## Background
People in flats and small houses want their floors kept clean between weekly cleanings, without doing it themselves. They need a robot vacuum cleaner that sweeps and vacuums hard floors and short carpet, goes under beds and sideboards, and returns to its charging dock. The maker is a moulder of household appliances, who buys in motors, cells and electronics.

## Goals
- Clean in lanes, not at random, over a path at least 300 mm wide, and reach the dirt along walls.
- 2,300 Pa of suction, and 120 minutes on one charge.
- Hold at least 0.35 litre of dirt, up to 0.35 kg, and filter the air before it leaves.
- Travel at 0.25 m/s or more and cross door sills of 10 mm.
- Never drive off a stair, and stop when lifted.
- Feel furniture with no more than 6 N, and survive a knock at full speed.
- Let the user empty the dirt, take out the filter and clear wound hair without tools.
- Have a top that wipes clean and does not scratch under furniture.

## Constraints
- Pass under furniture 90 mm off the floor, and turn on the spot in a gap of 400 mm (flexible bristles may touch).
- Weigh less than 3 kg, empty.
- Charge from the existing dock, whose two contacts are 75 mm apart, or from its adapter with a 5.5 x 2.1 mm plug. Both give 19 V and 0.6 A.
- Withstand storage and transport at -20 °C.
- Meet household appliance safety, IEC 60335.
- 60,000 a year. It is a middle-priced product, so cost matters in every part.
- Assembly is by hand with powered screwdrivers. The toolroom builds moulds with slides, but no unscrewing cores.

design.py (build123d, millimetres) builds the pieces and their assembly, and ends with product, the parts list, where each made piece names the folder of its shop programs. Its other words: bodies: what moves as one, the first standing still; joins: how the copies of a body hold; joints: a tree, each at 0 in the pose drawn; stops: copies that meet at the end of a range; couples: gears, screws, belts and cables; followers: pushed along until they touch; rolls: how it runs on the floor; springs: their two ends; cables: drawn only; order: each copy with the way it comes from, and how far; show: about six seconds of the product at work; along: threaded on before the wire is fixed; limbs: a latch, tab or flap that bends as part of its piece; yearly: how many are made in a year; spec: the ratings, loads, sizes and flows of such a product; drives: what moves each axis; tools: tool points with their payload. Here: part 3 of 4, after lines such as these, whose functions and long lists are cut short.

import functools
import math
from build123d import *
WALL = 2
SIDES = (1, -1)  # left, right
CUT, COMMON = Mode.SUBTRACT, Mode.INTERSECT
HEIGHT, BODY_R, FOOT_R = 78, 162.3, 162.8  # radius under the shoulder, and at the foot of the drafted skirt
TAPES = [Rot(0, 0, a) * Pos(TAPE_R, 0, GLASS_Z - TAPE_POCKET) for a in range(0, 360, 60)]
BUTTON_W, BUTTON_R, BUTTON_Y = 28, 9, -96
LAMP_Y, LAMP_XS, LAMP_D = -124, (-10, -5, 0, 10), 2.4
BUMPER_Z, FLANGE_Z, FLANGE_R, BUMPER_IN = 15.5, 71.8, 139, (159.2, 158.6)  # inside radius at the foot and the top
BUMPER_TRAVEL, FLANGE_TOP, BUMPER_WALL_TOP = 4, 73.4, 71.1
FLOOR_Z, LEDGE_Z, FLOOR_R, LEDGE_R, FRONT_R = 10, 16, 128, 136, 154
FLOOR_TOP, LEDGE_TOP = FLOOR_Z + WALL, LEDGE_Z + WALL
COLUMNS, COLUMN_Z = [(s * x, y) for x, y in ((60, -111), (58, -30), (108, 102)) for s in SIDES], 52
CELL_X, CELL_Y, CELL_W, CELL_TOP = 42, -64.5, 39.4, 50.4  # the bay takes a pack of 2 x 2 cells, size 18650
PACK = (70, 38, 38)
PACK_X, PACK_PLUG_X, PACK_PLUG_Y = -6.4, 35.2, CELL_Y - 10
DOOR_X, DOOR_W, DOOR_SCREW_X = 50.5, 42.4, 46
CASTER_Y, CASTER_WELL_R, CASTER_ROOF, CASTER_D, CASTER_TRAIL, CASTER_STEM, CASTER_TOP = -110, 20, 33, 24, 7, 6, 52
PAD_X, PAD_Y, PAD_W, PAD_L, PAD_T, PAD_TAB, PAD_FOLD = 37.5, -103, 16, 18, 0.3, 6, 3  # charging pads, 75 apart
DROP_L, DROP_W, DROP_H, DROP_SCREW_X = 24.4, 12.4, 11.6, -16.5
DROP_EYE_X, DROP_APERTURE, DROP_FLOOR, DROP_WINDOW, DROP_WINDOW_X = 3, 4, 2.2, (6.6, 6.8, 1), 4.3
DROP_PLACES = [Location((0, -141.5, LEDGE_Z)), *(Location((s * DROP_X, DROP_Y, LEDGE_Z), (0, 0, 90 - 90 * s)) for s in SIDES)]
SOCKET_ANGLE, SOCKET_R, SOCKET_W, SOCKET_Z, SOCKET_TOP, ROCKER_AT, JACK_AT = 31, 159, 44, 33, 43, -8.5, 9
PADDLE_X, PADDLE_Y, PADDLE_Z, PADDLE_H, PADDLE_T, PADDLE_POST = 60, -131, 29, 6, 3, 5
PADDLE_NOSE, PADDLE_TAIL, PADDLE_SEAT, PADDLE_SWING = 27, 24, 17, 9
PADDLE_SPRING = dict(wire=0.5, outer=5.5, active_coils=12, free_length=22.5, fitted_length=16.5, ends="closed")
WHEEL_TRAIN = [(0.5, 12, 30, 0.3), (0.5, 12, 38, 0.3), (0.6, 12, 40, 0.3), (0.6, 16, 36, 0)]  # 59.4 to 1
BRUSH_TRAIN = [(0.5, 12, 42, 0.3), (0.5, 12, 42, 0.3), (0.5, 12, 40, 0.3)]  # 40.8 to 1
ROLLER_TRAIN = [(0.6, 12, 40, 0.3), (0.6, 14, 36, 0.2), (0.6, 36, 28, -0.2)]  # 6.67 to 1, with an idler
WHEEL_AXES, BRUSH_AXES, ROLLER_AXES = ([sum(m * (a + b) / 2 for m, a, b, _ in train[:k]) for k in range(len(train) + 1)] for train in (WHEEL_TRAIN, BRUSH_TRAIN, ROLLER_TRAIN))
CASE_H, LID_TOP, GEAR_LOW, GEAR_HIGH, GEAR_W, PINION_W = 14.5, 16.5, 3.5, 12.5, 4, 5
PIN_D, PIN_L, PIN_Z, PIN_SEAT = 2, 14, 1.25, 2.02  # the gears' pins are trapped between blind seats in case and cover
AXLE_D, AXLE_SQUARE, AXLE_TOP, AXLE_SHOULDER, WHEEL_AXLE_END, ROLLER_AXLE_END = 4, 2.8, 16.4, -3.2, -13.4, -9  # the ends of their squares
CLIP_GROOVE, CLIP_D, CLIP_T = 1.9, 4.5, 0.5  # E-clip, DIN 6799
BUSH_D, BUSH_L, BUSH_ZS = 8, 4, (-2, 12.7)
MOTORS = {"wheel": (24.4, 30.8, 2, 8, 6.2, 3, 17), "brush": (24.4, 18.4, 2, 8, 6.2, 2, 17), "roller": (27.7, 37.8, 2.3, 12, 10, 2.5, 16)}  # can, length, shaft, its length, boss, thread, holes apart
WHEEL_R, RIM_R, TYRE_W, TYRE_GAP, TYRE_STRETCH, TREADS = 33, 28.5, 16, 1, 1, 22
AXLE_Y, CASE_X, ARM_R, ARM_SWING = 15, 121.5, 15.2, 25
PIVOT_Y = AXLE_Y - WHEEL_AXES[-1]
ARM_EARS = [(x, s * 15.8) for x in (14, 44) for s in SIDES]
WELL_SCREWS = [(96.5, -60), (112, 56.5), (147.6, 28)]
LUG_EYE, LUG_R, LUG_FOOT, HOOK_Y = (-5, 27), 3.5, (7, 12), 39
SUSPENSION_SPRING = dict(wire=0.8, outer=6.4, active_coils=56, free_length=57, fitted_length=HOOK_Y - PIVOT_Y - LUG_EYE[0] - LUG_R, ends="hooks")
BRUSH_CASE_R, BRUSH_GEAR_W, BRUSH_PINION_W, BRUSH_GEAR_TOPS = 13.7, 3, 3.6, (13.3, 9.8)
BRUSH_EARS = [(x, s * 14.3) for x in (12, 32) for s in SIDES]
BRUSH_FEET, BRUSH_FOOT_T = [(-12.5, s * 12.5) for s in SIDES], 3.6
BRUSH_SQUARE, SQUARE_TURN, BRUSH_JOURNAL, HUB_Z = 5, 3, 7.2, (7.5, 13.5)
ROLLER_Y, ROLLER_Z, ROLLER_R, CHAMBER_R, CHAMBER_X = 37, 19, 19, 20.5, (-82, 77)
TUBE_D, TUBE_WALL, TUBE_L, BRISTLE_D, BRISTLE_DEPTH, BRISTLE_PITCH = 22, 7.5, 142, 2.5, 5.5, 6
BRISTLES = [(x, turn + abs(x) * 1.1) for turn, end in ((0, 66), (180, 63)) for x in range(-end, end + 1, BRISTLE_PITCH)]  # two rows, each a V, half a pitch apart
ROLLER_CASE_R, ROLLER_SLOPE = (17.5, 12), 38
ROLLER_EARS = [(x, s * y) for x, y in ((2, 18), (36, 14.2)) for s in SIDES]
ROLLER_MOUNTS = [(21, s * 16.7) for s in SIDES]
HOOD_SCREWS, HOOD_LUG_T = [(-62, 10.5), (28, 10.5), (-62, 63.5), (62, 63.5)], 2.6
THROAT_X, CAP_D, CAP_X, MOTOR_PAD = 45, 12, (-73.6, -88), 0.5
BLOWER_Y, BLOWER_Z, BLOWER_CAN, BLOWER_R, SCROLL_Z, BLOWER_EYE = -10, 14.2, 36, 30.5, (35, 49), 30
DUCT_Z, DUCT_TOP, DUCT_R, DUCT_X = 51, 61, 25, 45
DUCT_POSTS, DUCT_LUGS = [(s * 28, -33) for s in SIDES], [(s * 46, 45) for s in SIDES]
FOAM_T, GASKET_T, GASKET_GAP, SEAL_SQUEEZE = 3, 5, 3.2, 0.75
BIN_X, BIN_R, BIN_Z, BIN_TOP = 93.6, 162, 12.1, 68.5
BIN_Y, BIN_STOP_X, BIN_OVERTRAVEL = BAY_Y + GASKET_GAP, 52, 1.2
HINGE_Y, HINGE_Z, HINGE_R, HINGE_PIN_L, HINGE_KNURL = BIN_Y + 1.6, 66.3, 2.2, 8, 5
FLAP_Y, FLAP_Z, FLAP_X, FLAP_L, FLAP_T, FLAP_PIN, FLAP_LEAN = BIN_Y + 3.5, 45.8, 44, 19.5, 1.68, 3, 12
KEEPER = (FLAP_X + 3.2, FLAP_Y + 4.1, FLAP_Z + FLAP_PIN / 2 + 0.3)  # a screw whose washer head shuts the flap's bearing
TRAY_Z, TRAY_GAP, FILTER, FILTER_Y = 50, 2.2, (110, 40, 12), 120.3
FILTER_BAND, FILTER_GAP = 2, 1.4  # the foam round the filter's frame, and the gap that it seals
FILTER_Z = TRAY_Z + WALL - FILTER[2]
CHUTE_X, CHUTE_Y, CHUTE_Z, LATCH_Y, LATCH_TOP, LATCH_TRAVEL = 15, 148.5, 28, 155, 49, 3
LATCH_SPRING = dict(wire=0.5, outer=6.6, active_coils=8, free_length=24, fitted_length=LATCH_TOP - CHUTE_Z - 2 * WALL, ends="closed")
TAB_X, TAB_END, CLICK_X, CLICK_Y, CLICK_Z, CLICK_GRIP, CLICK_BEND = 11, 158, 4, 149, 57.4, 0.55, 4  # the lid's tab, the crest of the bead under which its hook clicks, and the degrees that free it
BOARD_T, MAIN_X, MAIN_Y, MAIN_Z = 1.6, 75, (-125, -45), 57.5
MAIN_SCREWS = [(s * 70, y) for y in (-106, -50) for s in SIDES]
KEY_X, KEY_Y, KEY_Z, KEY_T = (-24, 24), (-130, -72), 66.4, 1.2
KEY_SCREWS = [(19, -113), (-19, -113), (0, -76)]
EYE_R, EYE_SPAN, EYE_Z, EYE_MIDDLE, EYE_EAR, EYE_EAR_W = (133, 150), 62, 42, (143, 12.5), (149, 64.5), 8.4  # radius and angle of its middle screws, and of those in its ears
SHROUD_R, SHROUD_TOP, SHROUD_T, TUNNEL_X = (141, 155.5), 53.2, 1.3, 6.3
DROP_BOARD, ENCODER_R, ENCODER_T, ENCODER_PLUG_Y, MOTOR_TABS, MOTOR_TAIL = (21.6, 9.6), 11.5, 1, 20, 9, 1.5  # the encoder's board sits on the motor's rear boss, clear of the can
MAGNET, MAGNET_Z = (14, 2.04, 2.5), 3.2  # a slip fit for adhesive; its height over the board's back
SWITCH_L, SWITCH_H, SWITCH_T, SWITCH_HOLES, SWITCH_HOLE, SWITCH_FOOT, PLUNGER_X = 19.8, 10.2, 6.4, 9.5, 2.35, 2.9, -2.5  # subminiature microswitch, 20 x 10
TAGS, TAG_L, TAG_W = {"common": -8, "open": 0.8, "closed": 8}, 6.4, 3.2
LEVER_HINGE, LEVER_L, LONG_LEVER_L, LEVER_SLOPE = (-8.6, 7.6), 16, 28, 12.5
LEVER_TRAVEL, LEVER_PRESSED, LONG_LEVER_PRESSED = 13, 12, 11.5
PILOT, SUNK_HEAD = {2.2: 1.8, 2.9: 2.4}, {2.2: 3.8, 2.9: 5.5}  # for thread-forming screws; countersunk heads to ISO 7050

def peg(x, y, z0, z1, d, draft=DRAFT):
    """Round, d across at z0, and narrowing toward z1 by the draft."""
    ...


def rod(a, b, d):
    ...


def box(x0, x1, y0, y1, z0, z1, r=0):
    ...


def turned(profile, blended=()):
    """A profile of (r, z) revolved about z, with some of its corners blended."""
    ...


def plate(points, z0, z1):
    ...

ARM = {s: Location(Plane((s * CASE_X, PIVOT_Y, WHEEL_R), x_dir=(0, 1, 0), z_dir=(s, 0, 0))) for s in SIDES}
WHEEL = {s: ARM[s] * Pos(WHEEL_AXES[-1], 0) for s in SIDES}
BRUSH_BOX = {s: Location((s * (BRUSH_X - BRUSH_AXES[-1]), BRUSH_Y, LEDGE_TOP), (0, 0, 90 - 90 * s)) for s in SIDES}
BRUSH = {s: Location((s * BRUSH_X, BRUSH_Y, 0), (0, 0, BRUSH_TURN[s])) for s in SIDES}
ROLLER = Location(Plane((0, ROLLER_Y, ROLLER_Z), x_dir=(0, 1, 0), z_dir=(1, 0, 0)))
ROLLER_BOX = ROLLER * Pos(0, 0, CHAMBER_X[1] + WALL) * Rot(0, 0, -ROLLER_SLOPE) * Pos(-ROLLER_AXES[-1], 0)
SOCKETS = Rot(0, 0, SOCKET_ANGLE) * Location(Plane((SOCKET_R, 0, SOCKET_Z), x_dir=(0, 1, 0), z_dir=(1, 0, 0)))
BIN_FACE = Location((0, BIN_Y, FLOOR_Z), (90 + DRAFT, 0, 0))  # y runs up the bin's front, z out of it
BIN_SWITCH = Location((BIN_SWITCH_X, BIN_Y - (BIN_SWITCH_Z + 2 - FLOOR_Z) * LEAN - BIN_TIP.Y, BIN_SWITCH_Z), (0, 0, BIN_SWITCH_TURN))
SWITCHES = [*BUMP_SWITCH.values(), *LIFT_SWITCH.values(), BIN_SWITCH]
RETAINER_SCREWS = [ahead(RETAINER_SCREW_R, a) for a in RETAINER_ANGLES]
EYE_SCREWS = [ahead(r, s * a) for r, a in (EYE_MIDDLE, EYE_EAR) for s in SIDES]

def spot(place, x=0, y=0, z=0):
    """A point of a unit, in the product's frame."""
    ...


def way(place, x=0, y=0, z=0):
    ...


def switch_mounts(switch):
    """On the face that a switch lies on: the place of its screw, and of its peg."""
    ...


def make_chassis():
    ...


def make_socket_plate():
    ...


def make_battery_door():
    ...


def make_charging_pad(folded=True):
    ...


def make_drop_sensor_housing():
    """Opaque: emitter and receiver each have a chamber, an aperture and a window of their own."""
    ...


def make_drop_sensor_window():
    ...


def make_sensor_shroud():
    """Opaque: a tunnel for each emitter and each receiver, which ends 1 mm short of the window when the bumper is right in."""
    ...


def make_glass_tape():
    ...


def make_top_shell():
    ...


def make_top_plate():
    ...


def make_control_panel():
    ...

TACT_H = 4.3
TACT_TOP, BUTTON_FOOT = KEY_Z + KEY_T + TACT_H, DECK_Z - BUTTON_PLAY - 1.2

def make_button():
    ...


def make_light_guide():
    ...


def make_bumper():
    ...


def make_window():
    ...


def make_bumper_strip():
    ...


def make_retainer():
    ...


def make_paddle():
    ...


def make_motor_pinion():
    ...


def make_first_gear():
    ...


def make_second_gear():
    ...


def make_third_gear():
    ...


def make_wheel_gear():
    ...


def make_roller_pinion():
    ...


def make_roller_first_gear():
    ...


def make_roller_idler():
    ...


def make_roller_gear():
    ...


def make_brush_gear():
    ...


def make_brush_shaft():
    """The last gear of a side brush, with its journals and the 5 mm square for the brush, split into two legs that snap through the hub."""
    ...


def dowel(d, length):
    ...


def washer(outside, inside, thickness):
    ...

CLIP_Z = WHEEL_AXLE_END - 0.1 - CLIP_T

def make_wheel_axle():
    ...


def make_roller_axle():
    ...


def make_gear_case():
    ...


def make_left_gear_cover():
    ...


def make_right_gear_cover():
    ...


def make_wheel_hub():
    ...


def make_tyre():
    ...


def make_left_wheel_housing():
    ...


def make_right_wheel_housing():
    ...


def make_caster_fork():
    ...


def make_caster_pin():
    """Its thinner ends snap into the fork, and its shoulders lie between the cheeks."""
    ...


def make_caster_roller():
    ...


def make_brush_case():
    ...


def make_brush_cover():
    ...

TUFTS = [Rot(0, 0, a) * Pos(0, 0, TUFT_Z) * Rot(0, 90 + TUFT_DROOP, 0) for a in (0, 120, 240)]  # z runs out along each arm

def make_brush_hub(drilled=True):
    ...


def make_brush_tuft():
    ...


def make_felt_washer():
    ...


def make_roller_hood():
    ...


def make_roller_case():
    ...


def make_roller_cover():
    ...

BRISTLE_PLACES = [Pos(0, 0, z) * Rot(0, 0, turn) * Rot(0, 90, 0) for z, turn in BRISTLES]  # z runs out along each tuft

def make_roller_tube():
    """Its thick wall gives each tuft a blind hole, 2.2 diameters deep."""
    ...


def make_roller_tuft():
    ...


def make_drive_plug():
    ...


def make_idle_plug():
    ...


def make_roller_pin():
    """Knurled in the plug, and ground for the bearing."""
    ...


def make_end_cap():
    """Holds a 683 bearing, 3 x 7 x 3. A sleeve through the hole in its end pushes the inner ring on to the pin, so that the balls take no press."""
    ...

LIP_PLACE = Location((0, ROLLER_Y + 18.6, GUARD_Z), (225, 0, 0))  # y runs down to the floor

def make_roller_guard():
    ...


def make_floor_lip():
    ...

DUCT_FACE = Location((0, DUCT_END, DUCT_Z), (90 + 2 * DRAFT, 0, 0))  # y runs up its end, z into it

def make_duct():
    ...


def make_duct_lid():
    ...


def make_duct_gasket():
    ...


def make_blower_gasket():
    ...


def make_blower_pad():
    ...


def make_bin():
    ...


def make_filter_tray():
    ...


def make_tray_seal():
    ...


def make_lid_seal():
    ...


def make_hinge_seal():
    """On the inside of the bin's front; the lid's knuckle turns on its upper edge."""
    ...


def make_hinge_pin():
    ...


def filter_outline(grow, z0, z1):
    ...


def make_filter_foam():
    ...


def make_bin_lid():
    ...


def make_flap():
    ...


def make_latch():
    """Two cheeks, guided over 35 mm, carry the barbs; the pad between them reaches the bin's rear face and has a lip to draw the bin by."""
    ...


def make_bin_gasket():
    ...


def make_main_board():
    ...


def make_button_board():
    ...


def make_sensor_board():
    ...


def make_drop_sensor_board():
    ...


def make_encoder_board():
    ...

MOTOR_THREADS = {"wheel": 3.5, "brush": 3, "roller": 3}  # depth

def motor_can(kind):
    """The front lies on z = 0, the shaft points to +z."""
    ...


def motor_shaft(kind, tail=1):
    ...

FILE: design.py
def make_blower():
    """Brushless motor with its driver, under a scroll that takes air in on top and blows toward -x."""
    low, high = SCROLL_Z
    with BuildPart() as blower:
        add([peg(0, 0, BLOWER_Z, low, BLOWER_CAN, 0), peg(0, 0, low, high, 2 * BLOWER_R, 0), box(-46, 0, 10, BLOWER_R - 0.2, low, high)])
        add([peg(0, 0, low + 1.5, high - 1.5, 2 * BLOWER_R - 3, 0), box(-46, 0, 11.5, BLOWER_R - 1.7, low + 1.5, high - 1.5), peg(0, 0, high - 2, high, BLOWER_EYE, 0), peg(0, 0, BLOWER_Z + 3, high, 3.04, 0)], mode=CUT)
    return blower.part


def make_impeller():
    low, high = SCROLL_Z[0] + 2.2, SCROLL_Z[1] - 2.2
    with BuildPart() as impeller:
        add([turned([(0, BLOWER_Z + 3.1), (1.5, BLOWER_Z + 3.1), (1.5, low), (25, low), (25, low + 1), (6, low + 1), (2, low + 5), (0, low + 5)]), turned([(15, high - 1), (25, high - 1), (25, high), (15, high)])])
        add([Rot(0, 0, a) * Location((12, 0, 0), (0, 0, 55)) * box(0, 15.5, -0.4, 0.4, low + 0.5, high - 0.5) for a in range(0, 360, 40)])
    return impeller.part


def make_battery():
    length, width, height = PACK
    with BuildPart() as pack:
        with BuildSketch(Plane.YZ):
            RectangleRounded(width, height, 9.3)
        extrude(amount=length / 2, both=True)
        fillet(pack.faces().filter_by(Axis.X).edges(), 1)
    return pack.part


def make_filter():
    length, width, height = FILTER
    with BuildPart() as cartridge:
        add(filter_outline(0, 0, height))
        add(box(-length / 2 + 2, length / 2 - 2, -width / 2 + 2, width / 2 - 2, 0, height), mode=CUT)
        pleats = [(-length / 2 + 1.5 + k * (length - 3) / 36, 1 + (height - 3) * (k % 2)) for k in range(37)]
        with BuildSketch(Plane.XZ):
            Polygon(*pleats, *[(x, z + 1.2) for x, z in pleats[::-1]], align=None)
        extrude(amount=width / 2 - 1, both=True)
    return cartridge.part


def make_filter_band():
    top = FILTER[2] - 1
    with BuildPart() as band:
        add(filter_outline(FILTER_BAND, top - 4, top))
        add(filter_outline(0, 0, top), mode=CUT)
    return band.part


def make_switch_case():
    """The origin lies midway between its holes; the lever is at +y."""
    top, half, tag_end = SWITCH_H - SWITCH_FOOT, SWITCH_T / 2, -SWITCH_FOOT - TAG_L
    with BuildPart() as case:
        add(box(-SWITCH_L / 2, SWITCH_L / 2, -SWITCH_FOOT, top, -half, half))
        chamfer(case.edges().filter_by(Axis.Z), 0.4)
        add([box(x - 0.25, x + 0.25, tag_end, -SWITCH_FOOT, -TAG_W / 2, TAG_W / 2) for x in TAGS.values()])
        add([*(peg(s * SWITCH_HOLES / 2, 0, -half, half, SWITCH_HOLE, 0) for s in SIDES), box(PLUNGER_X - 1.7, PLUNGER_X + 1.7, top - 2.8, top, -1.05, 1.05),
             peg(*LEVER_HINGE, -1.9, 1.9, 1.3, 0), rod((-SWITCH_L, tag_end + 2.2, 0), (SWITCH_L, tag_end + 2.2, 0), 1.6)], mode=CUT)
    return case.part


def switch_lever(reach):
    """At rest, with the plunger under it; the origin is its hinge."""
    x, foot = PLUNGER_X - LEVER_HINGE[0], SWITCH_H - SWITCH_FOOT - 1 - LEVER_HINGE[1]
    with BuildPart() as lever:
        add([peg(0, 0, -1.8, 1.8, 1.2, 0), Rot(0, 0, LEVER_SLOPE) * box(0, reach, -0.15, 0.15, -1.8, 1.8), rod((x, foot, 0), (x, x * math.tan(math.radians(LEVER_SLOPE)) - 0.1, 0), 2)])
    return lever.part


def make_tact_body():
    with BuildPart() as body:
        add([box(-3, 3, -3, 3, 0, 3.5), *(box(-4.5, 4.5, y - 0.35, y + 0.35, 0, 0.3) for y in (-2.25, 2.25))])
        add(peg(0, 0, 2.2, 3.5, 3.7, 0), mode=CUT)
    return body.part


def make_tact_stem():
    with BuildPart() as stem:
        add(peg(0, 0, 2.7, TACT_H, 3.5, 0))
    return stem.part


def make_rocker_housing():
    with BuildPart() as housing:
        add([box(-7.5, 7.5, -5.25, 5.25, 0, 1.5, 1), box(-6.6, 6.6, -4.1, 4.1, -10.5, 0), *(box(x - 0.4, x + 0.4, -1.4, 1.4, -16.5, -10.5) for x in (0, 5))])
        with BuildSketch(Plane.XZ):  # snap wedges
            Polygon((6.55, -1.8), (7.3, -2.5), (6.55, -6.8), align=None)
            mirror(about=Plane.YZ)
        extrude(amount=1.9, both=True)
        add([box(-5.6, 5.6, -3.4, 3.4, -4, 2), rod((0, -3.85, 0.75), (0, 3.85, 0.75), 1.3)], mode=CUT)
    return housing.part


def make_rocker():
    with BuildPart() as rocker:
        with BuildSketch(Plane.XZ):
            Circle(5.45)
            Polygon((0, 1.05), (5.45, 2.1), (5.45, -2), (-5.45, -2), (-5.45, 2.1), align=None, mode=COMMON)
        extrude(amount=3.25, both=True)
        add(rod((0, -3.8, 0), (0, 3.8, 0), 1.2))
    return rocker.part


def make_jack():
    with BuildPart() as jack:
        add(turned([(0, -13), (3.25, -13), (3.25, -8), (4, -8), (4, 0), (5, 0), (5, 2), (2.85, 2), (2.85, -7), (1, -7), (1, 0.5), (0, 0.5)]))
    return jack.part


def make_jack_nut():
    with BuildPart() as nut:
        with BuildSketch():
            RegularPolygon(6.5, 6, major_radius=False)
            Circle(4, mode=CUT)
        extrude(amount=4)
    return nut.part


def screw(d, length, head, height, pointed=True, flange=0):
    """A pan head with a cross recess; the shank points to -z."""
    tip = [(0.1 * d, -length), (d / 2, 0.8 * d - length)] if pointed else [(0.38 * d, -length), (d / 2, 0.12 * d - length)]
    collar = [(flange / 2, 0), (flange / 2, 0.6), (head / 2, 0.6)] if flange else [(head / 2, 0)]
    with BuildPart() as part:
        add(turned([(0, -length), *tip, (d / 2, 0), *collar, (head / 2, 0.55 * height), (0.32 * head, height), (0, height)]))
        add([box(-x, x, -y, y, 0.45 * height, height) for x, y in ((0.26 * head, 0.06 * head), (0.06 * head, 0.26 * head))], mode=CUT)
    return part.part


def sunk_screw(d, length):
    """The head's top lies on z = 0."""
    r = SUNK_HEAD[d] / 2
    with BuildPart() as part:
        add(turned([(0, -length), (0.1 * d, -length), (d / 2, 0.8 * d - length), (d / 2, d / 2 - r - 0.3), (r, -0.3), (r, 0), (0, 0)]))
        add([box(-x, x, -y, y, -0.35 * r, 0) for x, y in ((0.5 * r, 0.12 * r), (0.12 * r, 0.5 * r))], mode=CUT)
    return part.part


def make_wheel_clip():
    with BuildPart() as clip:
        add(washer(CLIP_D, CLIP_GROOVE, CLIP_T))
        add(plate([(0, -0.82), (0.5, -0.82), (3, -1.6), (3, 1.6), (0.5, 0.82), (0, 0.82)], 0, CLIP_T), mode=CUT)
    return clip.part


def coil(spring):
    return washer(spring["outer"], spring["outer"] - 2 * spring["wire"], spring["fitted_length"])


def make_suspension_spring():
    return coil(SUSPENSION_SPRING)


def make_paddle_spring():
    return coil(PADDLE_SPRING)


def make_latch_spring():
    return coil(LATCH_SPRING)


FLIP, ALONG_Y = Rot(180, 0, 0), Rot(-90, 0, 0)
WHEEL_MOTOR_L = MOTORS["wheel"][1]
BRUSH_MOTOR = {s: BRUSH_BOX[s] * Pos(0, 0, LID_TOP) * FLIP for s in SIDES}
PADDLE = {s: Location((s * PADDLE_X, PADDLE_Y, PADDLE_Z), (0, 90 - 90 * s, 0)) for s in SIDES}
SPRING_X, SPRING_Z = CASE_X + (CASE_H + LID_TOP) / 2, WHEEL_R + LUG_EYE[1]
SPRING_Y, PADDLE_SPRING_Y = PIVOT_Y + LUG_EYE[0] + LUG_R, PADDLE_Y + PADDLE_T / 2
CASTER_AXLE = (0, CASTER_Y + CASTER_TRAIL, CASTER_D / 2)
CAP_PLACE = ROLLER * Pos(0, 0, CAP_X[0]) * FLIP
ROLLER_OUT = ROLLER_BOX * Pos(ROLLER_AXES[-1], 0)
ENCODER = {s: ARM[s] * Pos(0, 0, -WHEEL_MOTOR_L - MOTOR_TAIL) * FLIP * Rot(0, 0, 90 + 90 * s) for s in SIDES}
DROP_EYES = [place * Pos(0, 0, DROP_H) * FLIP for place in DROP_PLACES]
ROCKER_PIVOT = SOCKETS * Pos(ROCKER_AT, 0, 0.75)
PRESSED = [LEVER_PRESSED, LEVER_PRESSED, 0, 0, LONG_LEVER_PRESSED]  # how far each switch's lever is down as the robot stands
LEVERS = [place * Location((*LEVER_HINGE, 0), (0, 0, -angle)) for place, angle in zip(SWITCHES, PRESSED)]

if __name__ == "__main__":
    long_screw = screw(2.9, 9.5, 5.5, 2.4)
    small_screw, tiny_screw, flanged_screw = screw(2.2, 9.5, 4.2, 1.8), screw(2.2, 6.5, 4.2, 1.8), screw(2.2, 6.5, 4.2, 1.8, flange=8)
    m3, m25, m2 = screw(3, 5, 5.6, 2.4, False), screw(2.5, 5, 5, 2.1, False), screw(2, 4, 4, 1.6, False)
    switch_screw, retainer_screw, door_screw, clip = screw(2.2, 13, 4.2, 1.8), sunk_screw(2.2, 6.5), sunk_screw(2.9, 9.5), make_wheel_clip()
    gear_pin, hinge_pin, bush = dowel(PIN_D, PIN_L), make_hinge_pin(), washer(BUSH_D, AXLE_D, BUSH_L)
    gear_case, wheel_motor, wheel_rotor, pinion = make_gear_case(), motor_can("wheel"), motor_shaft("wheel", 7.5), make_motor_pinion()
    first_gear, second_gear, third_gear, wheel_gear = make_first_gear(), make_second_gear(), make_third_gear(), make_wheel_gear()
    wheel_axle, hub, tyre, suspension_spring = make_wheel_axle(), make_wheel_hub(), make_tyre(), make_suspension_spring()
    encoder_board, magnet = make_encoder_board(), washer(*MAGNET)
    brush_case, brush_cover, brush_motor, brush_rotor = make_brush_case(), make_brush_cover(), motor_can("brush"), motor_shaft("brush")
    brush_gear, brush_shaft, brush_hub, brush_tuft, felt = make_brush_gear(), make_brush_shaft(), make_brush_hub(), make_brush_tuft(), make_felt_washer()
    roller_tuft, paddle, paddle_spring, switch_case, lever = make_roller_tuft(), make_paddle(), make_paddle_spring(), make_switch_case(), switch_lever(LEVER_L)
    pad, drop_housing, drop_board = make_charging_pad(), make_drop_sensor_housing(), make_drop_sensor_board()
    drop_window, tape = make_drop_sensor_window(), make_glass_tape()
    assembly = Compound(children=[
        Location() * make_chassis(),  # Chassis-1
        Location() * make_top_shell(),  # Top shell-1
        Location() * make_top_plate(),  # Top plate-1
        *[place * tape for place in TAPES],  # Glass tape
        Location() * make_control_panel(),  # Control panel-1
        Location((0, BUTTON_Y, 0)) * make_button(),  # Button-1
        Location((0, LAMP_Y, 0)) * make_light_guide(),  # Light guide-1
        Location((0, 0, KEY_Z)) * make_button_board(),  # Button board-1
        Location((0, BUTTON_Y, KEY_Z + KEY_T)) * make_tact_body(),  # Tact switch-1
        Location((0, BUTTON_Y, KEY_Z + KEY_T)) * make_tact_stem(),  # Tact switch stem-1
        *[Location((x, y, KEY_Z)) * FLIP * tiny_screw for x, y in KEY_SCREWS],  # Button board screw
        *[Location((x, y, COLUMN_Z - WALL)) * FLIP * long_screw for x, y in COLUMNS],  # Case screw
        Location() * make_bumper(),  # Bumper-1
        Location() * make_window(),  # Window-1
        Location() * make_bumper_strip(),  # Bumper strip-1
        Location() * make_retainer(),  # Retainer-1
        *[Location((x, y, BUMPER_Z - WALL)) * FLIP * retainer_screw for x, y in RETAINER_SCREWS],  # Retainer screw
        *[PADDLE[s] * paddle for s in SIDES],  # Paddle
        *[Location((s * PADDLE_X, PADDLE_Y, PADDLE_Z + PADDLE_H / 2 + 0.3)) * flanged_screw for s in SIDES],  # Paddle screw
        *[Location((s * (PADDLE_X + PADDLE_SEAT), PADDLE_SPRING_Y, PADDLE_Z)) * ALONG_Y * paddle_spring for s in SIDES],  # Paddle spring
        *[place * switch_case for place in SWITCHES[:4]],  # Microswitch
        *[place * lever for place in LEVERS[:4]],  # Microswitch lever
        BIN_SWITCH * make_switch_case(),  # Bin switch-1
        LEVERS[4] * switch_lever(LONG_LEVER_L),  # Bin switch lever-1
        *[Location(switch_mounts(place)[0]) * Pos(0, 0, SWITCH_T) * switch_screw for place in SWITCHES],  # Switch screw
        *[ARM[s] * gear_case for s in SIDES],  # Gear case
        ARM[1] * make_left_gear_cover(),  # Left gear cover-1
        ARM[-1] * make_right_gear_cover(),  # Right gear cover-1
        *[ARM[s] * Pos(x, y, LID_TOP) * small_screw for s in SIDES for x, y in ARM_EARS],  # Gear case screw
        *[ARM[s] * wheel_motor for s in SIDES],  # Wheel motor
        *[ARM[s] * wheel_rotor for s in SIDES],  # Wheel motor shaft
        *[ARM[s] * Pos(0, t * MOTORS["wheel"][-1] / 2, WALL) * m3 for s in SIDES for t in SIDES],  # Wheel motor screw
        *[ENCODER[s] * encoder_board for s in SIDES],  # Encoder board
        *[ENCODER[s] * Pos(0, 0, MAGNET_Z) * magnet for s in SIDES],  # Encoder magnet
        *[ARM[s] * Pos(0, 0, GEAR_LOW - 0.5) * pinion for s in SIDES],  # Motor pinion
        *[ARM[s] * Pos(WHEEL_AXES[1], 0, GEAR_LOW) * first_gear for s in SIDES],  # First gear
        *[ARM[s] * Pos(WHEEL_AXES[2], 0, GEAR_HIGH) * FLIP * second_gear for s in SIDES],  # Second gear
        *[ARM[s] * Pos(WHEEL_AXES[3], 0, GEAR_LOW) * third_gear for s in SIDES],  # Third gear
        *[ARM[s] * Pos(x, 0, PIN_Z) * gear_pin for s in SIDES for x in WHEEL_AXES[1:-1]],  # Wheel gear pin
        *[WHEEL[s] * wheel_gear for s in SIDES],  # Wheel gear
        *[WHEEL[s] * wheel_axle for s in SIDES],  # Wheel axle
        *[place * Pos(0, 0, z) * bush for place in (*WHEEL.values(), ROLLER_OUT) for z in BUSH_ZS],  # Bush
        *[WHEEL[s] * hub for s in SIDES],  # Wheel hub
        *[WHEEL[s] * tyre for s in SIDES],  # Tyre
        *[WHEEL[s] * Pos(0, 0, CLIP_Z) * clip for s in SIDES],  # Wheel clip
        Location() * make_left_wheel_housing(),  # Left wheel housing-1
        Location() * make_right_wheel_housing(),  # Right wheel housing-1
        *[Location((s * x, y, WHEEL_R + WALL)) * long_screw for s in SIDES for x, y in WELL_SCREWS],  # Wheel housing screw
        *[Location((s * SPRING_X, SPRING_Y, SPRING_Z)) * ALONG_Y * suspension_spring for s in SIDES],  # Suspension spring
        Location((0, CASTER_Y, 0)) * make_caster_fork(),  # Caster fork-1
        Location(CASTER_AXLE, (0, 90, 0)) * make_caster_roller(),  # Caster roller-1
        Location(CASTER_AXLE, (0, 90, 0)) * make_caster_pin(),  # Caster pin-1
        Location((0, CASTER_Y, CASTER_TOP + 0.3)) * flanged_screw,  # Caster screw-1
        *[BRUSH_BOX[s] * brush_case for s in SIDES],  # Brush case
        *[BRUSH_BOX[s] * brush_cover for s in SIDES],  # Brush cover
        *[BRUSH_BOX[s] * Pos(x, y, LID_TOP) * small_screw for s in SIDES for x, y in BRUSH_EARS],  # Brush cover screw
        *[BRUSH_BOX[s] * Pos(x, y, BRUSH_FOOT_T) * long_screw for s in SIDES for x, y in BRUSH_FEET],  # Brush case screw
        *[BRUSH_MOTOR[s] * brush_motor for s in SIDES],  # Brush motor
        *[BRUSH_MOTOR[s] * brush_rotor for s in SIDES],  # Brush motor shaft
        *[BRUSH_MOTOR[s] * Pos(0, t * MOTORS["brush"][-1] / 2, WALL) * m2 for s in SIDES for t in SIDES],  # Brush motor screw
        *[BRUSH_MOTOR[s] * Pos(0, 0, WALL + 0.3) * pinion for s in SIDES],  # Motor pinion
        *[BRUSH_BOX[s] * Pos(x, 0, top) * FLIP * brush_gear for s in SIDES for x, top in zip(BRUSH_AXES[1:], BRUSH_GEAR_TOPS)],  # Brush gear
        *[BRUSH_BOX[s] * Pos(x, 0, PIN_Z) * gear_pin for s in SIDES for x in BRUSH_AXES[1:-1]],  # Brush gear pin
        *[BRUSH[s] * Location((0, 0, LEDGE_TOP), (0, 0, SQUARE_TURN)) * brush_shaft for s in SIDES],  # Brush shaft
        *[BRUSH[s] * brush_hub for s in SIDES],  # Brush hub
        *[BRUSH[s] * Pos(0, 0, HUB_Z[1]) * felt for s in SIDES],  # Felt washer
        *[BRUSH[s] * arm * brush_tuft for s in SIDES for arm in TUFTS],  # Brush tuft
        Location() * make_roller_hood(),  # Roller hood-1
        *[Location((x, y, ROLLER_Z + HOOD_LUG_T)) * long_screw for x, y in HOOD_SCREWS],  # Hood screw
        ROLLER_BOX * make_roller_case(),  # Roller case-1
        ROLLER_BOX * make_roller_cover(),  # Roller cover-1
        *[ROLLER_BOX * Pos(x, y, LID_TOP) * small_screw for x, y in ROLLER_EARS],  # Roller cover screw
        *[ROLLER_BOX * Pos(x, y, -2.2) * FLIP * long_screw for x, y in ROLLER_MOUNTS],  # Roller case screw
        ROLLER_BOX * motor_can("roller"),  # Roller motor-1
        ROLLER_BOX * motor_shaft("roller"),  # Roller motor shaft-1
        *[ROLLER_BOX * Pos(0, t * MOTORS["roller"][-1] / 2, WALL + MOTOR_PAD) * m25 for t in SIDES],  # Roller motor screw
        ROLLER_BOX * Pos(0, 0, GEAR_LOW - 0.5) * make_roller_pinion(),  # Roller pinion-1
        ROLLER_BOX * Pos(ROLLER_AXES[1], 0, GEAR_LOW) * make_roller_first_gear(),  # Roller first gear-1
        ROLLER_BOX * Pos(ROLLER_AXES[2], 0, GEAR_HIGH - 4.5) * make_roller_idler(),  # Roller idler-1
        *[ROLLER_BOX * Pos(x, 0, PIN_Z) * gear_pin for x in ROLLER_AXES[1:-1]],  # Roller gear pin
        ROLLER_OUT * Rot(0, 0, 180 / ROLLER_TRAIN[-1][2]) * make_roller_gear(),  # Roller gear-1
        ROLLER_OUT * make_roller_axle(),  # Roller axle-1
        ROLLER * make_roller_tube(),  # Roller tube-1
        *[ROLLER * place * roller_tuft for place in BRISTLE_PLACES],  # Roller tuft
        ROLLER * Location((0, 0, TUBE_L / 2), (0, 0, -ROLLER_SLOPE)) * make_drive_plug(),  # Drive plug-1

        ROLLER * Pos(0, 0, -TUBE_L / 2) * FLIP * make_idle_plug(),  # Idle plug-1
        CAP_PLACE * make_roller_pin(),  # Roller pin-1
        CAP_PLACE * washer(4.3, 3, 3),  # Bearing inner ring-1
        CAP_PLACE * washer(7, 4.4, 3),  # Bearing outer ring-1
        CAP_PLACE * make_end_cap(),  # End cap-1
        Location() * make_roller_guard(),  # Roller guard-1
        LIP_PLACE * make_floor_lip(),  # Floor lip-1
        Location((0, BLOWER_Y, 0)) * make_blower(),  # Blower-1
        Location((0, BLOWER_Y, 0)) * make_impeller(),  # Blower impeller-1
        Location((0, BLOWER_Y, FLOOR_TOP)) * make_blower_pad(),  # Blower pad-1
        Location((0, BLOWER_Y, DUCT_Z - FOAM_T)) * make_blower_gasket(),  # Blower gasket-1
        Location() * make_duct(),  # Duct-1
        Location() * make_duct_lid(),  # Duct lid-1
        DUCT_FACE * Pos(0, 0, -FOAM_T) * make_duct_gasket(),  # Duct gasket-1
        *[Location((x, y, DUCT_Z + WALL)) * long_screw for x, y in DUCT_POSTS + DUCT_LUGS],  # Duct screw
        Location() * make_bin(),  # Bin-1
        BIN_FACE * make_bin_gasket(),  # Bin gasket-1
        Location((0, FLAP_Y, FLAP_Z), (90 + FLAP_LEAN, 0, 0)) * make_flap(),  # Flap-1
        *[Location((s * KEEPER[0], *KEEPER[1:])) * flanged_screw for s in SIDES],  # Flap screw
        Location() * make_filter_tray(),  # Filter tray-1
        Location((0, 0, TRAY_Z)) * make_tray_seal(),  # Tray seal-1
        Location((0, FILTER_Y, FILTER_Z - FOAM_T)) * make_filter_foam(),  # Filter foam-1
        Location((0, FILTER_Y, FILTER_Z)) * make_filter(),  # HEPA filter-1
        Location((0, FILTER_Y, FILTER_Z)) * make_filter_band(),  # Filter band-1
        Location() * make_bin_lid(),  # Bin lid-1
        Location((0, 0, BIN_TOP - WALL - FOAM_T)) * make_lid_seal(),  # Lid seal-1
        BIN_FACE * Pos(0, 0, -WALL - FOAM_T) * make_hinge_seal(),  # Hinge seal-1
        *[Location((s * (BIN_X + 0.5), HINGE_Y, HINGE_Z), (0, -90 * s, 0)) * hinge_pin for s in SIDES],  # Hinge pin
        Location() * make_latch(),  # Latch-1
        Location((0, LATCH_Y, CHUTE_Z + WALL)) * make_latch_spring(),  # Latch spring-1
        Location((0, LATCH_Y, CHUTE_Z)) * FLIP * flanged_screw,  # Latch screw-1
        Location((PACK_X, CELL_Y, FLOOR_TOP + PACK[2] / 2)) * make_battery(),  # Battery pack-1
        Location((0, CELL_Y, FLOOR_Z)) * make_battery_door(),  # Battery door-1
        *[Location((s * DOOR_SCREW_X, CELL_Y, FLOOR_Z)) * FLIP * door_screw for s in SIDES],  # Door screw
        *[Location((s * PAD_X, PAD_Y, FLOOR_Z - PAD_T / 2)) * pad for s in SIDES],  # Charging pad
        *[place * drop_housing for place in DROP_PLACES],  # Drop sensor housing
        *[place * Pos(s * DROP_WINDOW_X, 0) * drop_window for place in DROP_PLACES for s in SIDES],  # Drop sensor window
        *[place * drop_board for place in DROP_EYES],  # Drop sensor board
        *[place * Pos(DROP_SCREW_X, 0, DROP_H) * tiny_screw for place in DROP_PLACES],  # Drop sensor screw
        Location((0, 0, EYE_Z)) * make_sensor_board(),  # Sensor board-1
        Location() * make_sensor_shroud(),  # Sensor shroud-1
        *[Location((x, y, EYE_Z + BOARD_T + SHROUD_T)) * long_screw for x, y in EYE_SCREWS],  # Sensor board screw
        Location((0, 0, MAIN_Z)) * make_main_board(),  # Main board-1
        *[Location((x, y, MAIN_Z + BOARD_T)) * long_screw for x, y in MAIN_SCREWS],  # Main board screw
        SOCKETS * make_socket_plate(),  # Socket plate-1
        SOCKETS * Pos(ROCKER_AT, 0) * make_rocker_housing(),  # Power switch-1
        ROCKER_PIVOT * Rot(0, 11, 0) * make_rocker(),  # Power switch rocker-1
        SOCKETS * Pos(JACK_AT, 0) * make_jack(),  # Charging socket-1
        SOCKETS * Pos(JACK_AT, 0, -WALL - 4) * make_jack_nut(),  # Socket nut-1
    ])


def copies(piece, count, first=1):
    return [f"{piece}-{k}" for k in range(first, first + count)]


def share(piece, n, each):
    """The copies that belong to unit n (1 left, 2 right)."""
    return copies(piece, each, (n - 1) * each + 1)


def made(material, finish, **more):
    return {"material": material, "finish": finish, **more}


def motor(kind, name, grams, shaft_grams):
    *_, thread, apart = MOTORS[kind]
    holes = [{"male": False, "d": thread, "pitch": {2: 0.4, 2.5: 0.45, 3: 0.5}[thread], "from": [0, s * apart / 2, 0], "to": [0, s * apart / 2, -MOTOR_THREADS[kind]]} for s in SIDES]
    return {f"{kind.title()} motor": {"bought": name, "material": "steel", "finish": "zinc steel", "grams": grams, "threads": holes},
            f"{kind.title()} motor shaft": {"bought": name, "material": "steel", "finish": "steel", "grams": shaft_grams}}


def tapping(name, d, start, length, grams):
    return {"bought": f"{name} thread-forming screw {d} x {length}", "material": "steel", "finish": "zinc steel", "grams": grams,
            "threads": [{"male": True, "d": d, "pitch": -0.45 * d, "from": [0, 0, -start], "to": [0, 0, -length]}]}


def put(names, side=(0, 0, 1), travel=70, **more):
    return {"put": [names] if isinstance(names, str) else list(names), "from": list(side), "travel": travel, **more}


def group(name, *steps):
    return {"group": name, "steps": list(steps)}


def hinge(name, on, at, axis, **more):
    return {"name": name, "type": "hinge", "on": on, "moves": name, "at": list(at), "axis": list(axis), **more}


def slide(name, on, at, axis, ends, **more):
    return {"name": name, "type": "slide", "on": on, "moves": name, "at": list(at), "axis": list(axis), "range": list(ends), **more}


def lever_hinge(name, k):
    return hinge(name, "chassis", spot(LEVERS[k]), way(LEVERS[k], z=-1), range=[-PRESSED[k], round(LEVER_TRAVEL - PRESSED[k], 1)])


def gearing(train, joints, gears):
    """Each shaft follows the next one toward the output."""
    return [{"follows": joints[k], "drive": joints[k + 1], "ratio": -wheel / pinion, "between": [gears[k], gears[k + 1]]} for k, (_, pinion, wheel, _) in enumerate(train)][::-1]


X, Y, UP, DOWN = (1, 0, 0), (0, 1, 0), (0, 0, 1), (0, 0, -1)
WHITE, BLACK, GREY = "#f3f0ec plastic", "black plastic", "dark grey plastic"
MADE = {
    **{name: made("ABS", WHITE) for name in ("Top shell", "Control panel", "Button")},  # panel and button get a clear hard coat
    "Chassis": made("ABS V0", GREY),
    **{name: made("ABS", GREY) for name in ("Retainer", "Roller hood", "Duct", "Duct lid", "Bin lid", "Left wheel housing", "Right wheel housing")},
    **{name: made("ABS", BLACK) for name in ("Roller tube", "Drop sensor housing", "Sensor shroud")}, **{name: made("acetal (POM)", BLACK) for name in ("Wheel hub", "Caster fork")},
    **{name: made("brass C360", "brass") for name in ("Motor pinion", "Roller pinion")},
    **{name: made("PBT-GF30 V0", BLACK) for name in ("Brush case", "Brush cover")},
    **{name: made("PC-ABS V0", BLACK) for name in ("Gear case", "Left gear cover", "Right gear cover", "Roller case", "Roller cover")},
    **{name: made("acetal (POM)", "white plastic") for name in ("First gear", "Third gear", "Brush gear", "Roller first gear", "Roller gear", "Paddle", "Latch")},
    **{name: made("PA6", "#e6dcc0 plastic") for name in ("Second gear", "Wheel gear", "Roller idler", "Brush shaft", "Caster roller")},
    **{name: made("PC-ABS", "grey plastic") for name in ("Drive plug", "Idle plug")}, "End cap": made("acetal (POM)", "grey plastic"),
    **{name: made("ABS", "grey plastic") for name in ("Roller guard", "Filter tray")},
    **{name: made("PC", "#15120f plastic") for name in ("Window", "Light guide", "Drop sensor window")},
    **{name: made("foam", "dark grey foam") for name in ("Blower pad", "Blower gasket", "Duct gasket", "Bin gasket", "Tray seal", "Lid seal", "Hinge seal", "Filter foam")},
    **{name: made("FR4", "green") for name in ("Main board", "Button board", "Sensor board", "Drop sensor board", "Encoder board")},
    **{name: made("spring steel", "steel") for name in ("Suspension spring", "Paddle spring", "Latch spring")},
    **{name: made("cold-heading steel C10C", "nickel") for name in ("Wheel axle", "Roller axle", "Caster pin", "Hinge pin", "Roller pin")},
    "Bumper": made("PC-ABS", WHITE), "Bumper strip": made("rubber EPDM", "black rubber"), "Tyre": made("rubber NR", "black rubber"), "Floor lip": made("rubber", "black rubber"),
    "Brush hub": made("TPU", BLACK), "Felt washer": made("felt", "grey felt"),
    "Battery door": made("PC-ABS V0", GREY), "Socket plate": made("PC-ABS V0", WHITE),
    "Bin": made("PC", "#5a5e63 plastic"), "Flap": made("PC", "clear"), "Charging pad": made("brass C260", "nickel", set=True),
}
MICROSWITCH, BIN_MICROSWITCH = (f"microswitch KW12 with {reach} mm lever, 5 A 250 V, solder tags" for reach in (LEVER_L, LONG_LEVER_L))
HEPA = "pleated HEPA filter 110 x 40 x 12 with foam band"
TACT = "tactile switch 6 x 6 x 4.3, surface mount, 1.6 N"
ROCKER, BLOWER = "snap-in rocker switch KCD11, 1-pole, 3 A", "brushless fan motor 14.4 V 22 W with impeller, scroll and driver, 2300 Pa"
BOUGHT = {
    **{f"{name} screw": {"bought": "TAPPING 2.9x9.5"} for name in ("Case", "Wheel housing", "Roller case", "Duct", "Brush case", "Hood", "Sensor board", "Main board")},
    **{f"{name} screw": {"bought": "TAPPING 2.2x9.5"} for name in ("Gear case", "Brush cover", "Roller cover")},
    **{f"{name} screw": {"bought": "TAPPING 2.2x6.5"} for name in ("Button board", "Drop sensor")}, "Switch screw": {"bought": "TAPPING 2.2x13"},
    **{f"{name} screw": tapping("washer-head", 2.2, 0, 6.5, 0.5) for name in ("Paddle", "Caster", "Latch", "Flap")},
    "Retainer screw": tapping("countersunk", 2.2, 1.1, 6.5, 0.2), "Door screw": tapping("countersunk", 2.9, 1.6, 9.5, 0.5),
    # The motors' screws are bought with a thread-locking patch
    "Wheel motor screw": {"bought": "ISO7045 M3x5"}, "Roller motor screw": {"bought": "ISO7045 M2.5x5"}, "Brush motor screw": {"bought": "ISO7045 M2x4"},
    **{f"{name} gear pin": {"bought": "ISO2338 2x14"} for name in ("Wheel", "Brush", "Roller")},
    "Wheel clip": {"bought": "DIN6799 1.9"},
    "Bearing inner ring": {"bought": "BEARING 683"}, "Bearing outer ring": {"bought": "BEARING 683"},
    "Bush": {"bought": "sintered bronze bush 4 x 8 x 4", "material": "sintered bronze", "finish": "bronze", "grams": 1},
    **motor("wheel", "brushed DC motor RC-370, 12 V 3 W, 5600 rpm, with rear shaft", 51, 1.1),
    **motor("brush", "brushed DC motor RF-310, 12 V 1 W, 7000 rpm", 27, 0.65),
    **motor("roller", "brushed DC motor RS-385, 12 V 12 W, 9500 rpm", 74, 1.6),
    "Encoder magnet": {"bought": "bonded ferrite encoder magnet 14 x 2 x 2.5, 12 poles", "material": "ferrite", "finish": "dark grey", "grams": 1.4},
    "Blower": {"bought": BLOWER, "material": "pbt", "finish": BLACK, "grams": 125},
    "Blower impeller": {"bought": BLOWER, "material": "pbt", "finish": "white plastic", "grams": 20},
    "Battery pack": {"bought": "lithium-ion battery pack 4S 18650, 14.8 V 2600 mAh, with protection board, thermistor and plug", "material": "lithium cells", "finish": "blue plastic", "grams": 195},
    "Top plate": {"bought": "toughened glass 283 x 2, ground to outline, back-painted", "material": "glass", "finish": "#e1e5e0 paint", "grams": 296},
    "Glass tape": {"bought": "double-sided acrylic foam tape 12 x 60 x 1.1", "material": "foam", "finish": "white foam", "grams": 0.6},
    "HEPA filter": {"bought": HEPA, "material": "paper", "finish": "white", "grams": 14}, "Filter band": {"bought": HEPA, "material": "foam", "finish": "dark grey foam", "grams": 0.2},
    "Brush tuft": {"bought": "nylon bristle tuft 2.6 x 59", "material": "PA6", "finish": BLACK, "grams": 0.3},
    "Roller tuft": {"bought": "nylon bristle tuft 2.5 x 14", "material": "PA6", "finish": BLACK, "grams": 0.07},
    **{name: {"bought": unit, "material": "pbt", "finish": BLACK, "grams": 1.6} for name, unit in (("Microswitch", MICROSWITCH), ("Bin switch", BIN_MICROSWITCH))},
    "Microswitch lever": {"bought": MICROSWITCH, "material": "stainless steel 301", "finish": "stainless steel", "grams": 0.15},
    "Bin switch lever": {"bought": BIN_MICROSWITCH, "material": "stainless steel 301", "finish": "stainless steel", "grams": 0.25},
    "Tact switch": {"bought": TACT, "material": "pa6", "finish": BLACK, "grams": 0.25},
    "Tact switch stem": {"bought": TACT, "material": "pom", "finish": "grey plastic", "grams": 0.025},
    "Power switch": {"bought": ROCKER, "material": "pa66", "finish": BLACK, "grams": 1.4},
    "Power switch rocker": {"bought": ROCKER, "material": "pa66", "finish": BLACK, "grams": 0.5},
    "Charging socket": {"bought": "JACK 5.5x2.1"}, "Socket nut": {"bought": "ISO4035 M8x1"},
}

ROLLER_JOINTS = ["roller rotor", "roller first gear", "roller idler", "roller"]
ROLLER_GEARS = ["Roller pinion-1", "Roller first gear-1", "Roller idler-1", "Roller gear-1"]
ROLLER_TUFTS = copies("Roller tuft", len(BRISTLES))
bodies = {
    "chassis": ["Chassis-1"],
    "bumper": ["Bumper-1", "Window-1", "Bumper strip-1", "Retainer-1", *copies("Retainer screw", len(RETAINER_SCREWS))],
    "caster": ["Caster fork-1", "Caster pin-1", "Caster screw-1"], "caster roller": ["Caster roller-1"],
    "roller": ["Roller gear-1", "Roller axle-1", "Roller tube-1", "Drive plug-1", "Idle plug-1", "Roller pin-1", "Bearing inner ring-1", *ROLLER_TUFTS],
    "roller rotor": ["Roller motor shaft-1", "Roller pinion-1"], "roller first gear": ["Roller first gear-1"], "roller idler": ["Roller idler-1"],
    "fan": ["Blower impeller-1"], "button": ["Button-1"], "button contact": ["Tact switch stem-1"], "power switch": ["Power switch rocker-1"],
    "bin": ["Bin-1", "Bin gasket-1", "Hinge seal-1", "Filter tray-1", "Tray seal-1", "Filter foam-1", "HEPA filter-1", "Filter band-1", "Latch spring-1", *copies("Flap screw", 2)],
    "bin lid": ["Bin lid-1", "Lid seal-1", "Hinge pin-1", "Hinge pin-2"], "flap": ["Flap-1"], "latch": ["Latch-1", "Latch screw-1"], "bin sensor": ["Bin switch lever-1"],
}
joints = [
    slide("bumper", "chassis", (0, -BODY_R, 45), Y, (0, BUMPER_TRAVEL)),
    hinge("caster", "chassis", (0, CASTER_Y, CASTER_ROOF), UP), hinge("caster roller", "caster", CASTER_AXLE, X),
    *(hinge(name, "chassis", spot(ROLLER_BOX, x, 0, GEAR_HIGH / 2), X) for name, x in zip(ROLLER_JOINTS, ROLLER_AXES)),
    hinge("fan", "chassis", (0, BLOWER_Y, SCROLL_Z[0]), UP),
    slide("button", "chassis", (0, BUTTON_Y, HEIGHT), DOWN, (0, 0.25)), slide("button contact", "chassis", (0, BUTTON_Y, TACT_TOP), DOWN, (0, 0.25)),
    hinge("power switch", "chassis", spot(ROCKER_PIVOT), way(ROCKER_PIVOT, y=1), range=[-22, 0]),
    slide("bin", "chassis", (0, BIN_Y, 40), Y, (0, 190), comes_out=True, after={"latch": LATCH_TRAVEL}),
    slide("latch", "bin", (0, LATCH_Y, LATCH_TOP), DOWN, (0, LATCH_TRAVEL)),
    hinge("bin lid", "bin", (0, HINGE_Y, HINGE_Z), X, range=[0, 180], after={"latch": LATCH_TRAVEL, "bin": 190, "lid catch": CLICK_BEND}, holds_by="hand"),
    hinge("flap", "bin", (0, FLAP_Y, FLAP_Z), X, range=[0, 70], holds_by="load"),
    lever_hinge("bin sensor", 4),
]
couples = gearing(ROLLER_TRAIN, ROLLER_JOINTS, ROLLER_GEARS)
followers = [{"joint": "button contact", "between": ["Tact switch stem-1", "Button-1"], "toward": -1}, {"joint": "bin sensor", "between": ["Bin switch lever-1", "Bin-1"], "toward": -1}]
limbs = [{"name": "lid catch", "of": "Bin lid-1", "box": [[-CLICK_X - 0.2, CLICK_Y - 0.8, CLICK_Z - 3.5], [CLICK_X + 0.2, CLICK_Y + 2.3, BIN_TOP - WALL - 0.3]],
          "at": [0, CLICK_Y + 1.1, BIN_TOP - WALL - 0.3], "axis": list(X), "range": [0, CLICK_BEND]}]
stops = [{"joint": "bumper", "at": 0, "between": ["Retainer-1", "Chassis-1"]}, {"joint": "bumper", "at": BUMPER_TRAVEL, "between": ["Bumper-1", "Chassis-1"]}]
stops += [{"joint": "latch", "at": 0, "between": ["Latch screw-1", "Bin-1"]}, {"joint": "latch", "at": LATCH_TRAVEL, "between": ["Latch-1", "Bin-1"]}]
springs = [{"copy": "Latch spring-1", "from": ["bin", [0, LATCH_Y, CHUTE_Z + WALL]], "to": ["latch", [0, LATCH_Y, LATCH_TOP - WALL]]}]
drives = [{"joint": "roller", "by": ["Roller motor-1", "Roller motor shaft-1"], "rated": 0.045, "peak": 0.25, "speed": 7200},
          {"joint": "fan", "by": ["Blower-1", "Blower impeller-1"], "rated": 0.009, "peak": 0.015, "speed": 96000}]
joins = [
    *([name, other, "glue"] for name in copies("Glass tape", len(TAPES)) for other in ("Top plate-1", "Top shell-1")),
    ["Control panel-1", "Top shell-1", "glue"], ["Tact switch-1", "Button board-1", "solder"],
    ["Window-1", "Bumper-1", "glue"], ["Bumper strip-1", "Bumper-1", "glue"], ["Caster pin-1", "Caster fork-1", "snap"],
    ["Roller pinion-1", "Roller motor shaft-1", "press"], ["Roller gear-1", "Roller axle-1", "press"], ["Bush-5", "Roller case-1", "press"], ["Bush-6", "Roller cover-1", "press"],
    *([name, "Roller tube-1", "glue"] for name in ("Drive plug-1", "Idle plug-1")),
    *([name, "Roller tube-1", "glue"] for name in ROLLER_TUFTS),
    ["Roller pin-1", "Idle plug-1", "press"], ["Bearing inner ring-1", "Roller pin-1", "press"], ["Bearing outer ring-1", "End cap-1", "press"],
    ["Roller guard-1", "Chassis-1", "snap"], ["Floor lip-1", "Roller guard-1", "glue"],
    ["Duct lid-1", "Duct-1", "weld"],
    ["Duct gasket-1", "Duct-1", "glue"], ["Blower gasket-1", "Duct-1", "glue"], ["Blower pad-1", "Chassis-1", "glue"], ["Blower pad-1", "Blower-1", "glue"], ["Bin gasket-1", "Bin-1", "glue"],
    ["Lid seal-1", "Bin lid-1", "glue"], ["Hinge seal-1", "Bin-1", "glue"], ["Tray seal-1", "Filter tray-1", "glue"], ["Filter band-1", "Filter tray-1", "press"], *([name, "Bin lid-1", "press"] for name in copies("Hinge pin", 2)),
    *([name, "Chassis-1", "stake"] for name in copies("Charging pad", 2)),
    *([name, f"Drop sensor housing-{k}", "glue"] for k in (1, 2, 3) for name in (f"Drop sensor board-{k}", *share("Drop sensor window", k, 2))), ["Power switch-1", "Socket plate-1", "snap"],
]
units = []
for n, (s, side) in enumerate(zip(SIDES, ("left", "right")), 1):
    arm, wheel, brush, out, inward = f"{side} arm", f"{side} wheel", f"{side} brush", (s, 0, 0), (-s, 0, 0)
    case, cover, housing = f"Gear case-{n}", f"{side.title()} gear cover-1", f"{side.title()} wheel housing-1"
    wheel_joints = [f"{wheel} rotor", f"{side} first gear", f"{side} second gear", f"{side} third gear", wheel]
    wheel_gears = [f"{name}-{n}" for name in ("Motor pinion", "First gear", "Second gear", "Third gear", "Wheel gear")]
    brush_joints = [f"{brush} rotor", f"{brush} first gear", f"{brush} second gear", brush]
    brush_gears = [f"Motor pinion-{n + 2}", *share("Brush gear", n, 2), f"Brush shaft-{n}"]
    bushes, tufts = share("Bush", n, 2), share("Brush tuft", n, 3)
    bodies |= {name: [gear] for name, gear in zip(wheel_joints + brush_joints, wheel_gears + brush_gears)}
    bodies[arm] = [case, cover, f"Wheel motor-{n}", f"Encoder board-{n}", *bushes, *share("Gear case screw", n, 4), *share("Wheel motor screw", n, 2), *share("Wheel gear pin", n, 3)]
    bodies[f"{wheel} rotor"] += [f"Wheel motor shaft-{n}", f"Encoder magnet-{n}"]
    bodies[wheel] += [f"Wheel axle-{n}", f"Wheel hub-{n}", f"Tyre-{n}", f"Wheel clip-{n}"]
    bodies[f"{brush} rotor"] += [f"Brush motor shaft-{n}"]
    bodies[brush] += [f"Brush hub-{n}", f"Felt washer-{n}", *tufts]
    bodies |= {f"{side} paddle": [f"Paddle-{n}"], f"{side} bump sensor": [f"Microswitch lever-{n}"], f"{side} lift sensor": [f"Microswitch lever-{n + 2}"]}
    joints += [
        hinge(arm, "chassis", spot(ARM[s]), (-1, 0, 0), range=[0, ARM_SWING], lifted=True),
        *(hinge(name, arm, spot(ARM[s], x, 0, GEAR_HIGH / 2), X) for name, x in zip(wheel_joints, WHEEL_AXES)),
        *(hinge(name, "chassis", spot(BRUSH_BOX[s], x, 0, GEAR_HIGH / 2), (0, 0, -s)) for name, x in zip(brush_joints, BRUSH_AXES)),
        hinge(f"{side} paddle", "chassis", spot(PADDLE[s]), (0, 0, s), range=[0, PADDLE_SWING]),
        lever_hinge(f"{side} bump sensor", n - 1), lever_hinge(f"{side} lift sensor", n + 1),
    ]
    couples += gearing(WHEEL_TRAIN, wheel_joints, wheel_gears) + gearing(BRUSH_TRAIN, brush_joints, brush_gears)
    followers += [{"joint": f"{side} paddle", "between": [f"Paddle-{n}", "Bumper-1"], "toward": -1},
                  {"joint": f"{side} bump sensor", "between": [f"Microswitch lever-{n}", f"Paddle-{n}"], "toward": -1},
                  {"joint": f"{side} lift sensor", "between": [f"Microswitch lever-{n + 2}", cover], "toward": -1}]
    stops += [{"joint": arm, "at": 0, "between": [case, housing]}, {"joint": arm, "at": ARM_SWING, "between": [cover, housing]}]
    seat_x = s * (PADDLE_X + PADDLE_SEAT)
    springs += [{"copy": f"Suspension spring-{n}", "from": [arm, [s * SPRING_X, SPRING_Y, SPRING_Z]], "to": ["chassis", [s * SPRING_X, HOOK_Y, SPRING_Z]]},
                {"copy": f"Paddle spring-{n}", "from": [f"{side} paddle", [seat_x, PADDLE_SPRING_Y, PADDLE_Z]], "to": ["chassis", [seat_x, PADDLE_SPRING_Y + PADDLE_SPRING["fitted_length"], PADDLE_Z]]}]
    drives += [{"joint": wheel, "by": [f"Wheel motor-{n}", f"Wheel motor shaft-{n}"], "rated": 0.1, "peak": 0.45, "speed": 510},
               {"joint": brush, "by": [f"Brush motor-{n}", f"Brush motor shaft-{n}"], "rated": 0.03, "peak": 0.12, "speed": 900}]
    joins += [[a, b, "press"] for a, b in (
        (wheel_gears[0], f"Wheel motor shaft-{n}"), (wheel_gears[-1], f"Wheel axle-{n}"), (f"Wheel hub-{n}", f"Wheel axle-{n}"),
        (f"Tyre-{n}", f"Wheel hub-{n}"), (bushes[0], case), (bushes[1], cover), (brush_gears[0], f"Brush motor shaft-{n}"))]
    joins += [[f"Wheel clip-{n}", f"Wheel axle-{n}", "snap"], [f"Brush hub-{n}", f"Brush shaft-{n}", "snap"], [f"Encoder board-{n}", f"Wheel motor-{n}", "solder"], [f"Encoder magnet-{n}", f"Wheel motor shaft-{n}", "glue"],
              *([name, f"Brush hub-{n}", "glue"] for name in (f"Felt washer-{n}", *tufts))]
    units += [
        group(f"{side} axle", put(f"Wheel axle-{n}"), put(wheel_gears[-1], out, 20)),
        group(f"{side} cover", put(cover), put(bushes[1], inward, 10)),
        group(f"{side} tyre and hub", put(f"Wheel hub-{n}"), put(f"Tyre-{n}", out, 20)),
        group(f"{side} wheel unit", put(case), put([bushes[0], *share("Wheel gear pin", n, 3)], out, 20), put([f"Wheel motor-{n}", f"Wheel motor shaft-{n}"], inward, 35),
              put(share("Wheel motor screw", n, 2), out, 20), put(f"Encoder board-{n}", inward, 10), put(f"Encoder magnet-{n}", inward, 10),
              *(put(wheel_gears[k], out, 20) for k in (0, 1, 3, 2)), put(f"@{side} axle", out, 35), put(f"@{side} cover", out, 10), put(share("Gear case screw", n, 4), out, 12), put(f"@{side} tyre and hub", inward, 20),
              put(f"Wheel clip-{n}", (0, -1, 0), 3.3)),
        group(f"{side} housing", put(housing), put([f"Microswitch-{n + 2}", f"Microswitch lever-{n + 2}"], UP, 20), put(f"Switch screw-{n + 2}", UP, 20)),
        group(f"{side} brush motor", put(f"Brush cover-{n}"), put([f"Brush motor-{n}", f"Brush motor shaft-{n}"], UP, 15), put(share("Brush motor screw", n, 2), DOWN, 10), put(brush_gears[0], DOWN, 10)),
        group(f"{side} brush drive", put(f"Brush case-{n}"), put(share("Brush gear pin", n, 2), UP, 20), *(put(gear, UP, 30) for gear in brush_gears[:0:-1]),
              put(f"@{side} brush motor", UP, 15), put(share("Brush cover screw", n, 4), UP, 30)),
        group(f"{side} side brush", put(f"Brush hub-{n}"), *(put(tuft, way(BRUSH[s] * place, z=1), 12) for tuft, place in zip(tufts, TUFTS)), put(f"Felt washer-{n}", UP, 5)),
        group(f"{side} sprung paddle", put(f"Paddle-{n}"), put(f"Paddle spring-{n}", Y, 6)),
    ]

SOCKET_OUT = way(SOCKETS, z=1)
order = [
    *units,
    group("roller axle", put("Roller axle-1"), put("Roller gear-1", X, 20)),
    group("roller cover", put("Roller cover-1"), put("Bush-6", (-1, 0, 0), 10)),
    group("roller unit", put("Roller case-1"), put(["Bush-5", *copies("Roller gear pin", 2)], X, 20), put(["Roller motor-1", "Roller motor shaft-1"], (-1, 0, 0), 15), put(copies("Roller motor screw", 2), X, 20),
          *(put(gear, X, 20) for gear in ROLLER_GEARS[:3]), put("@roller axle", X, 30), put("@roller cover", X, 10), put(copies("Roller cover screw", 4), X, 12),
          put("Roller hood-1", (-1, 0, 0), 50), put(copies("Roller case screw", 2), (-1, 0, 0), 12)),
    group("end cap", put("End cap-1"), put(["Bearing inner ring-1", "Bearing outer ring-1"], X, 6)),
    group("brush roller", put("Roller tube-1"), *(put(tuft, way(ROLLER * place, z=1), 6) for tuft, place in zip(ROLLER_TUFTS, BRISTLE_PLACES)),
          put("Drive plug-1", X, 12), put("Idle plug-1", (-1, 0, 0), 12), put("Roller pin-1", (-1, 0, 0), 14), put("@end cap", (-1, 0, 0), 8)),
    group("guard", put("Roller guard-1"), put("Floor lip-1", way(LIP_PLACE, z=1), 10)),
    group("caster wheel", put("Caster roller-1"), put("Caster pin-1", X, 25)),
    group("caster unit", put("Caster fork-1"), put("@caster wheel", DOWN, 20)),
    group("fan duct", put("Duct-1"), put("Duct lid-1", UP, 5), put("Blower gasket-1", DOWN, 5), put("Duct gasket-1", Y, 5)),
    *(group(f"drop sensor {k}", put(f"Drop sensor housing-{k}"), put(share("Drop sensor window", k, 2), DOWN, 5), put(f"Drop sensor board-{k}", UP, 10)) for k in (1, 2, 3)),
    group("sockets", put("Socket plate-1"), put(["Power switch-1", "Power switch rocker-1"], SOCKET_OUT, 20), put("Charging socket-1", SOCKET_OUT, 16), put("Socket nut-1", [-v for v in SOCKET_OUT], 12)),
    group("key board", put("Button board-1"), put(["Tact switch-1", "Tact switch stem-1"], UP, 5)),
    group("top", put("Top shell-1"), put("Control panel-1", UP, 5), put(["Button-1", "Light guide-1"], DOWN, 12), put("@key board", DOWN, 12), put(copies("Button board screw", 3), DOWN, 10)),
    group("front bumper", put("Bumper-1"), put("Window-1", (0, -1, 0), 30), put("Bumper strip-1", (0, -1, 0), 30)),
    group("lid", put("Bin lid-1"), put("Lid seal-1", DOWN, 20)),
    group("filters", put("Filter tray-1"), put("Tray seal-1", UP, 10), put("Filter foam-1", UP, 25), put(["HEPA filter-1", "Filter band-1"], UP, 25)),
    group("dust bin", put("Bin-1"), put("Bin gasket-1", (0, -1, 0), 5), put("Latch spring-1", UP, 45), put("Latch-1", UP, 45), put("Latch screw-1", DOWN, 40), put("Flap-1", UP, 45), put(copies("Flap screw", 2), UP, 35),
          put("@filters", UP, 40), put("Hinge seal-1", UP, 10), put("@lid", UP, 20), put("Hinge pin-1", X, 12), put("Hinge pin-2", (-1, 0, 0), 12)),
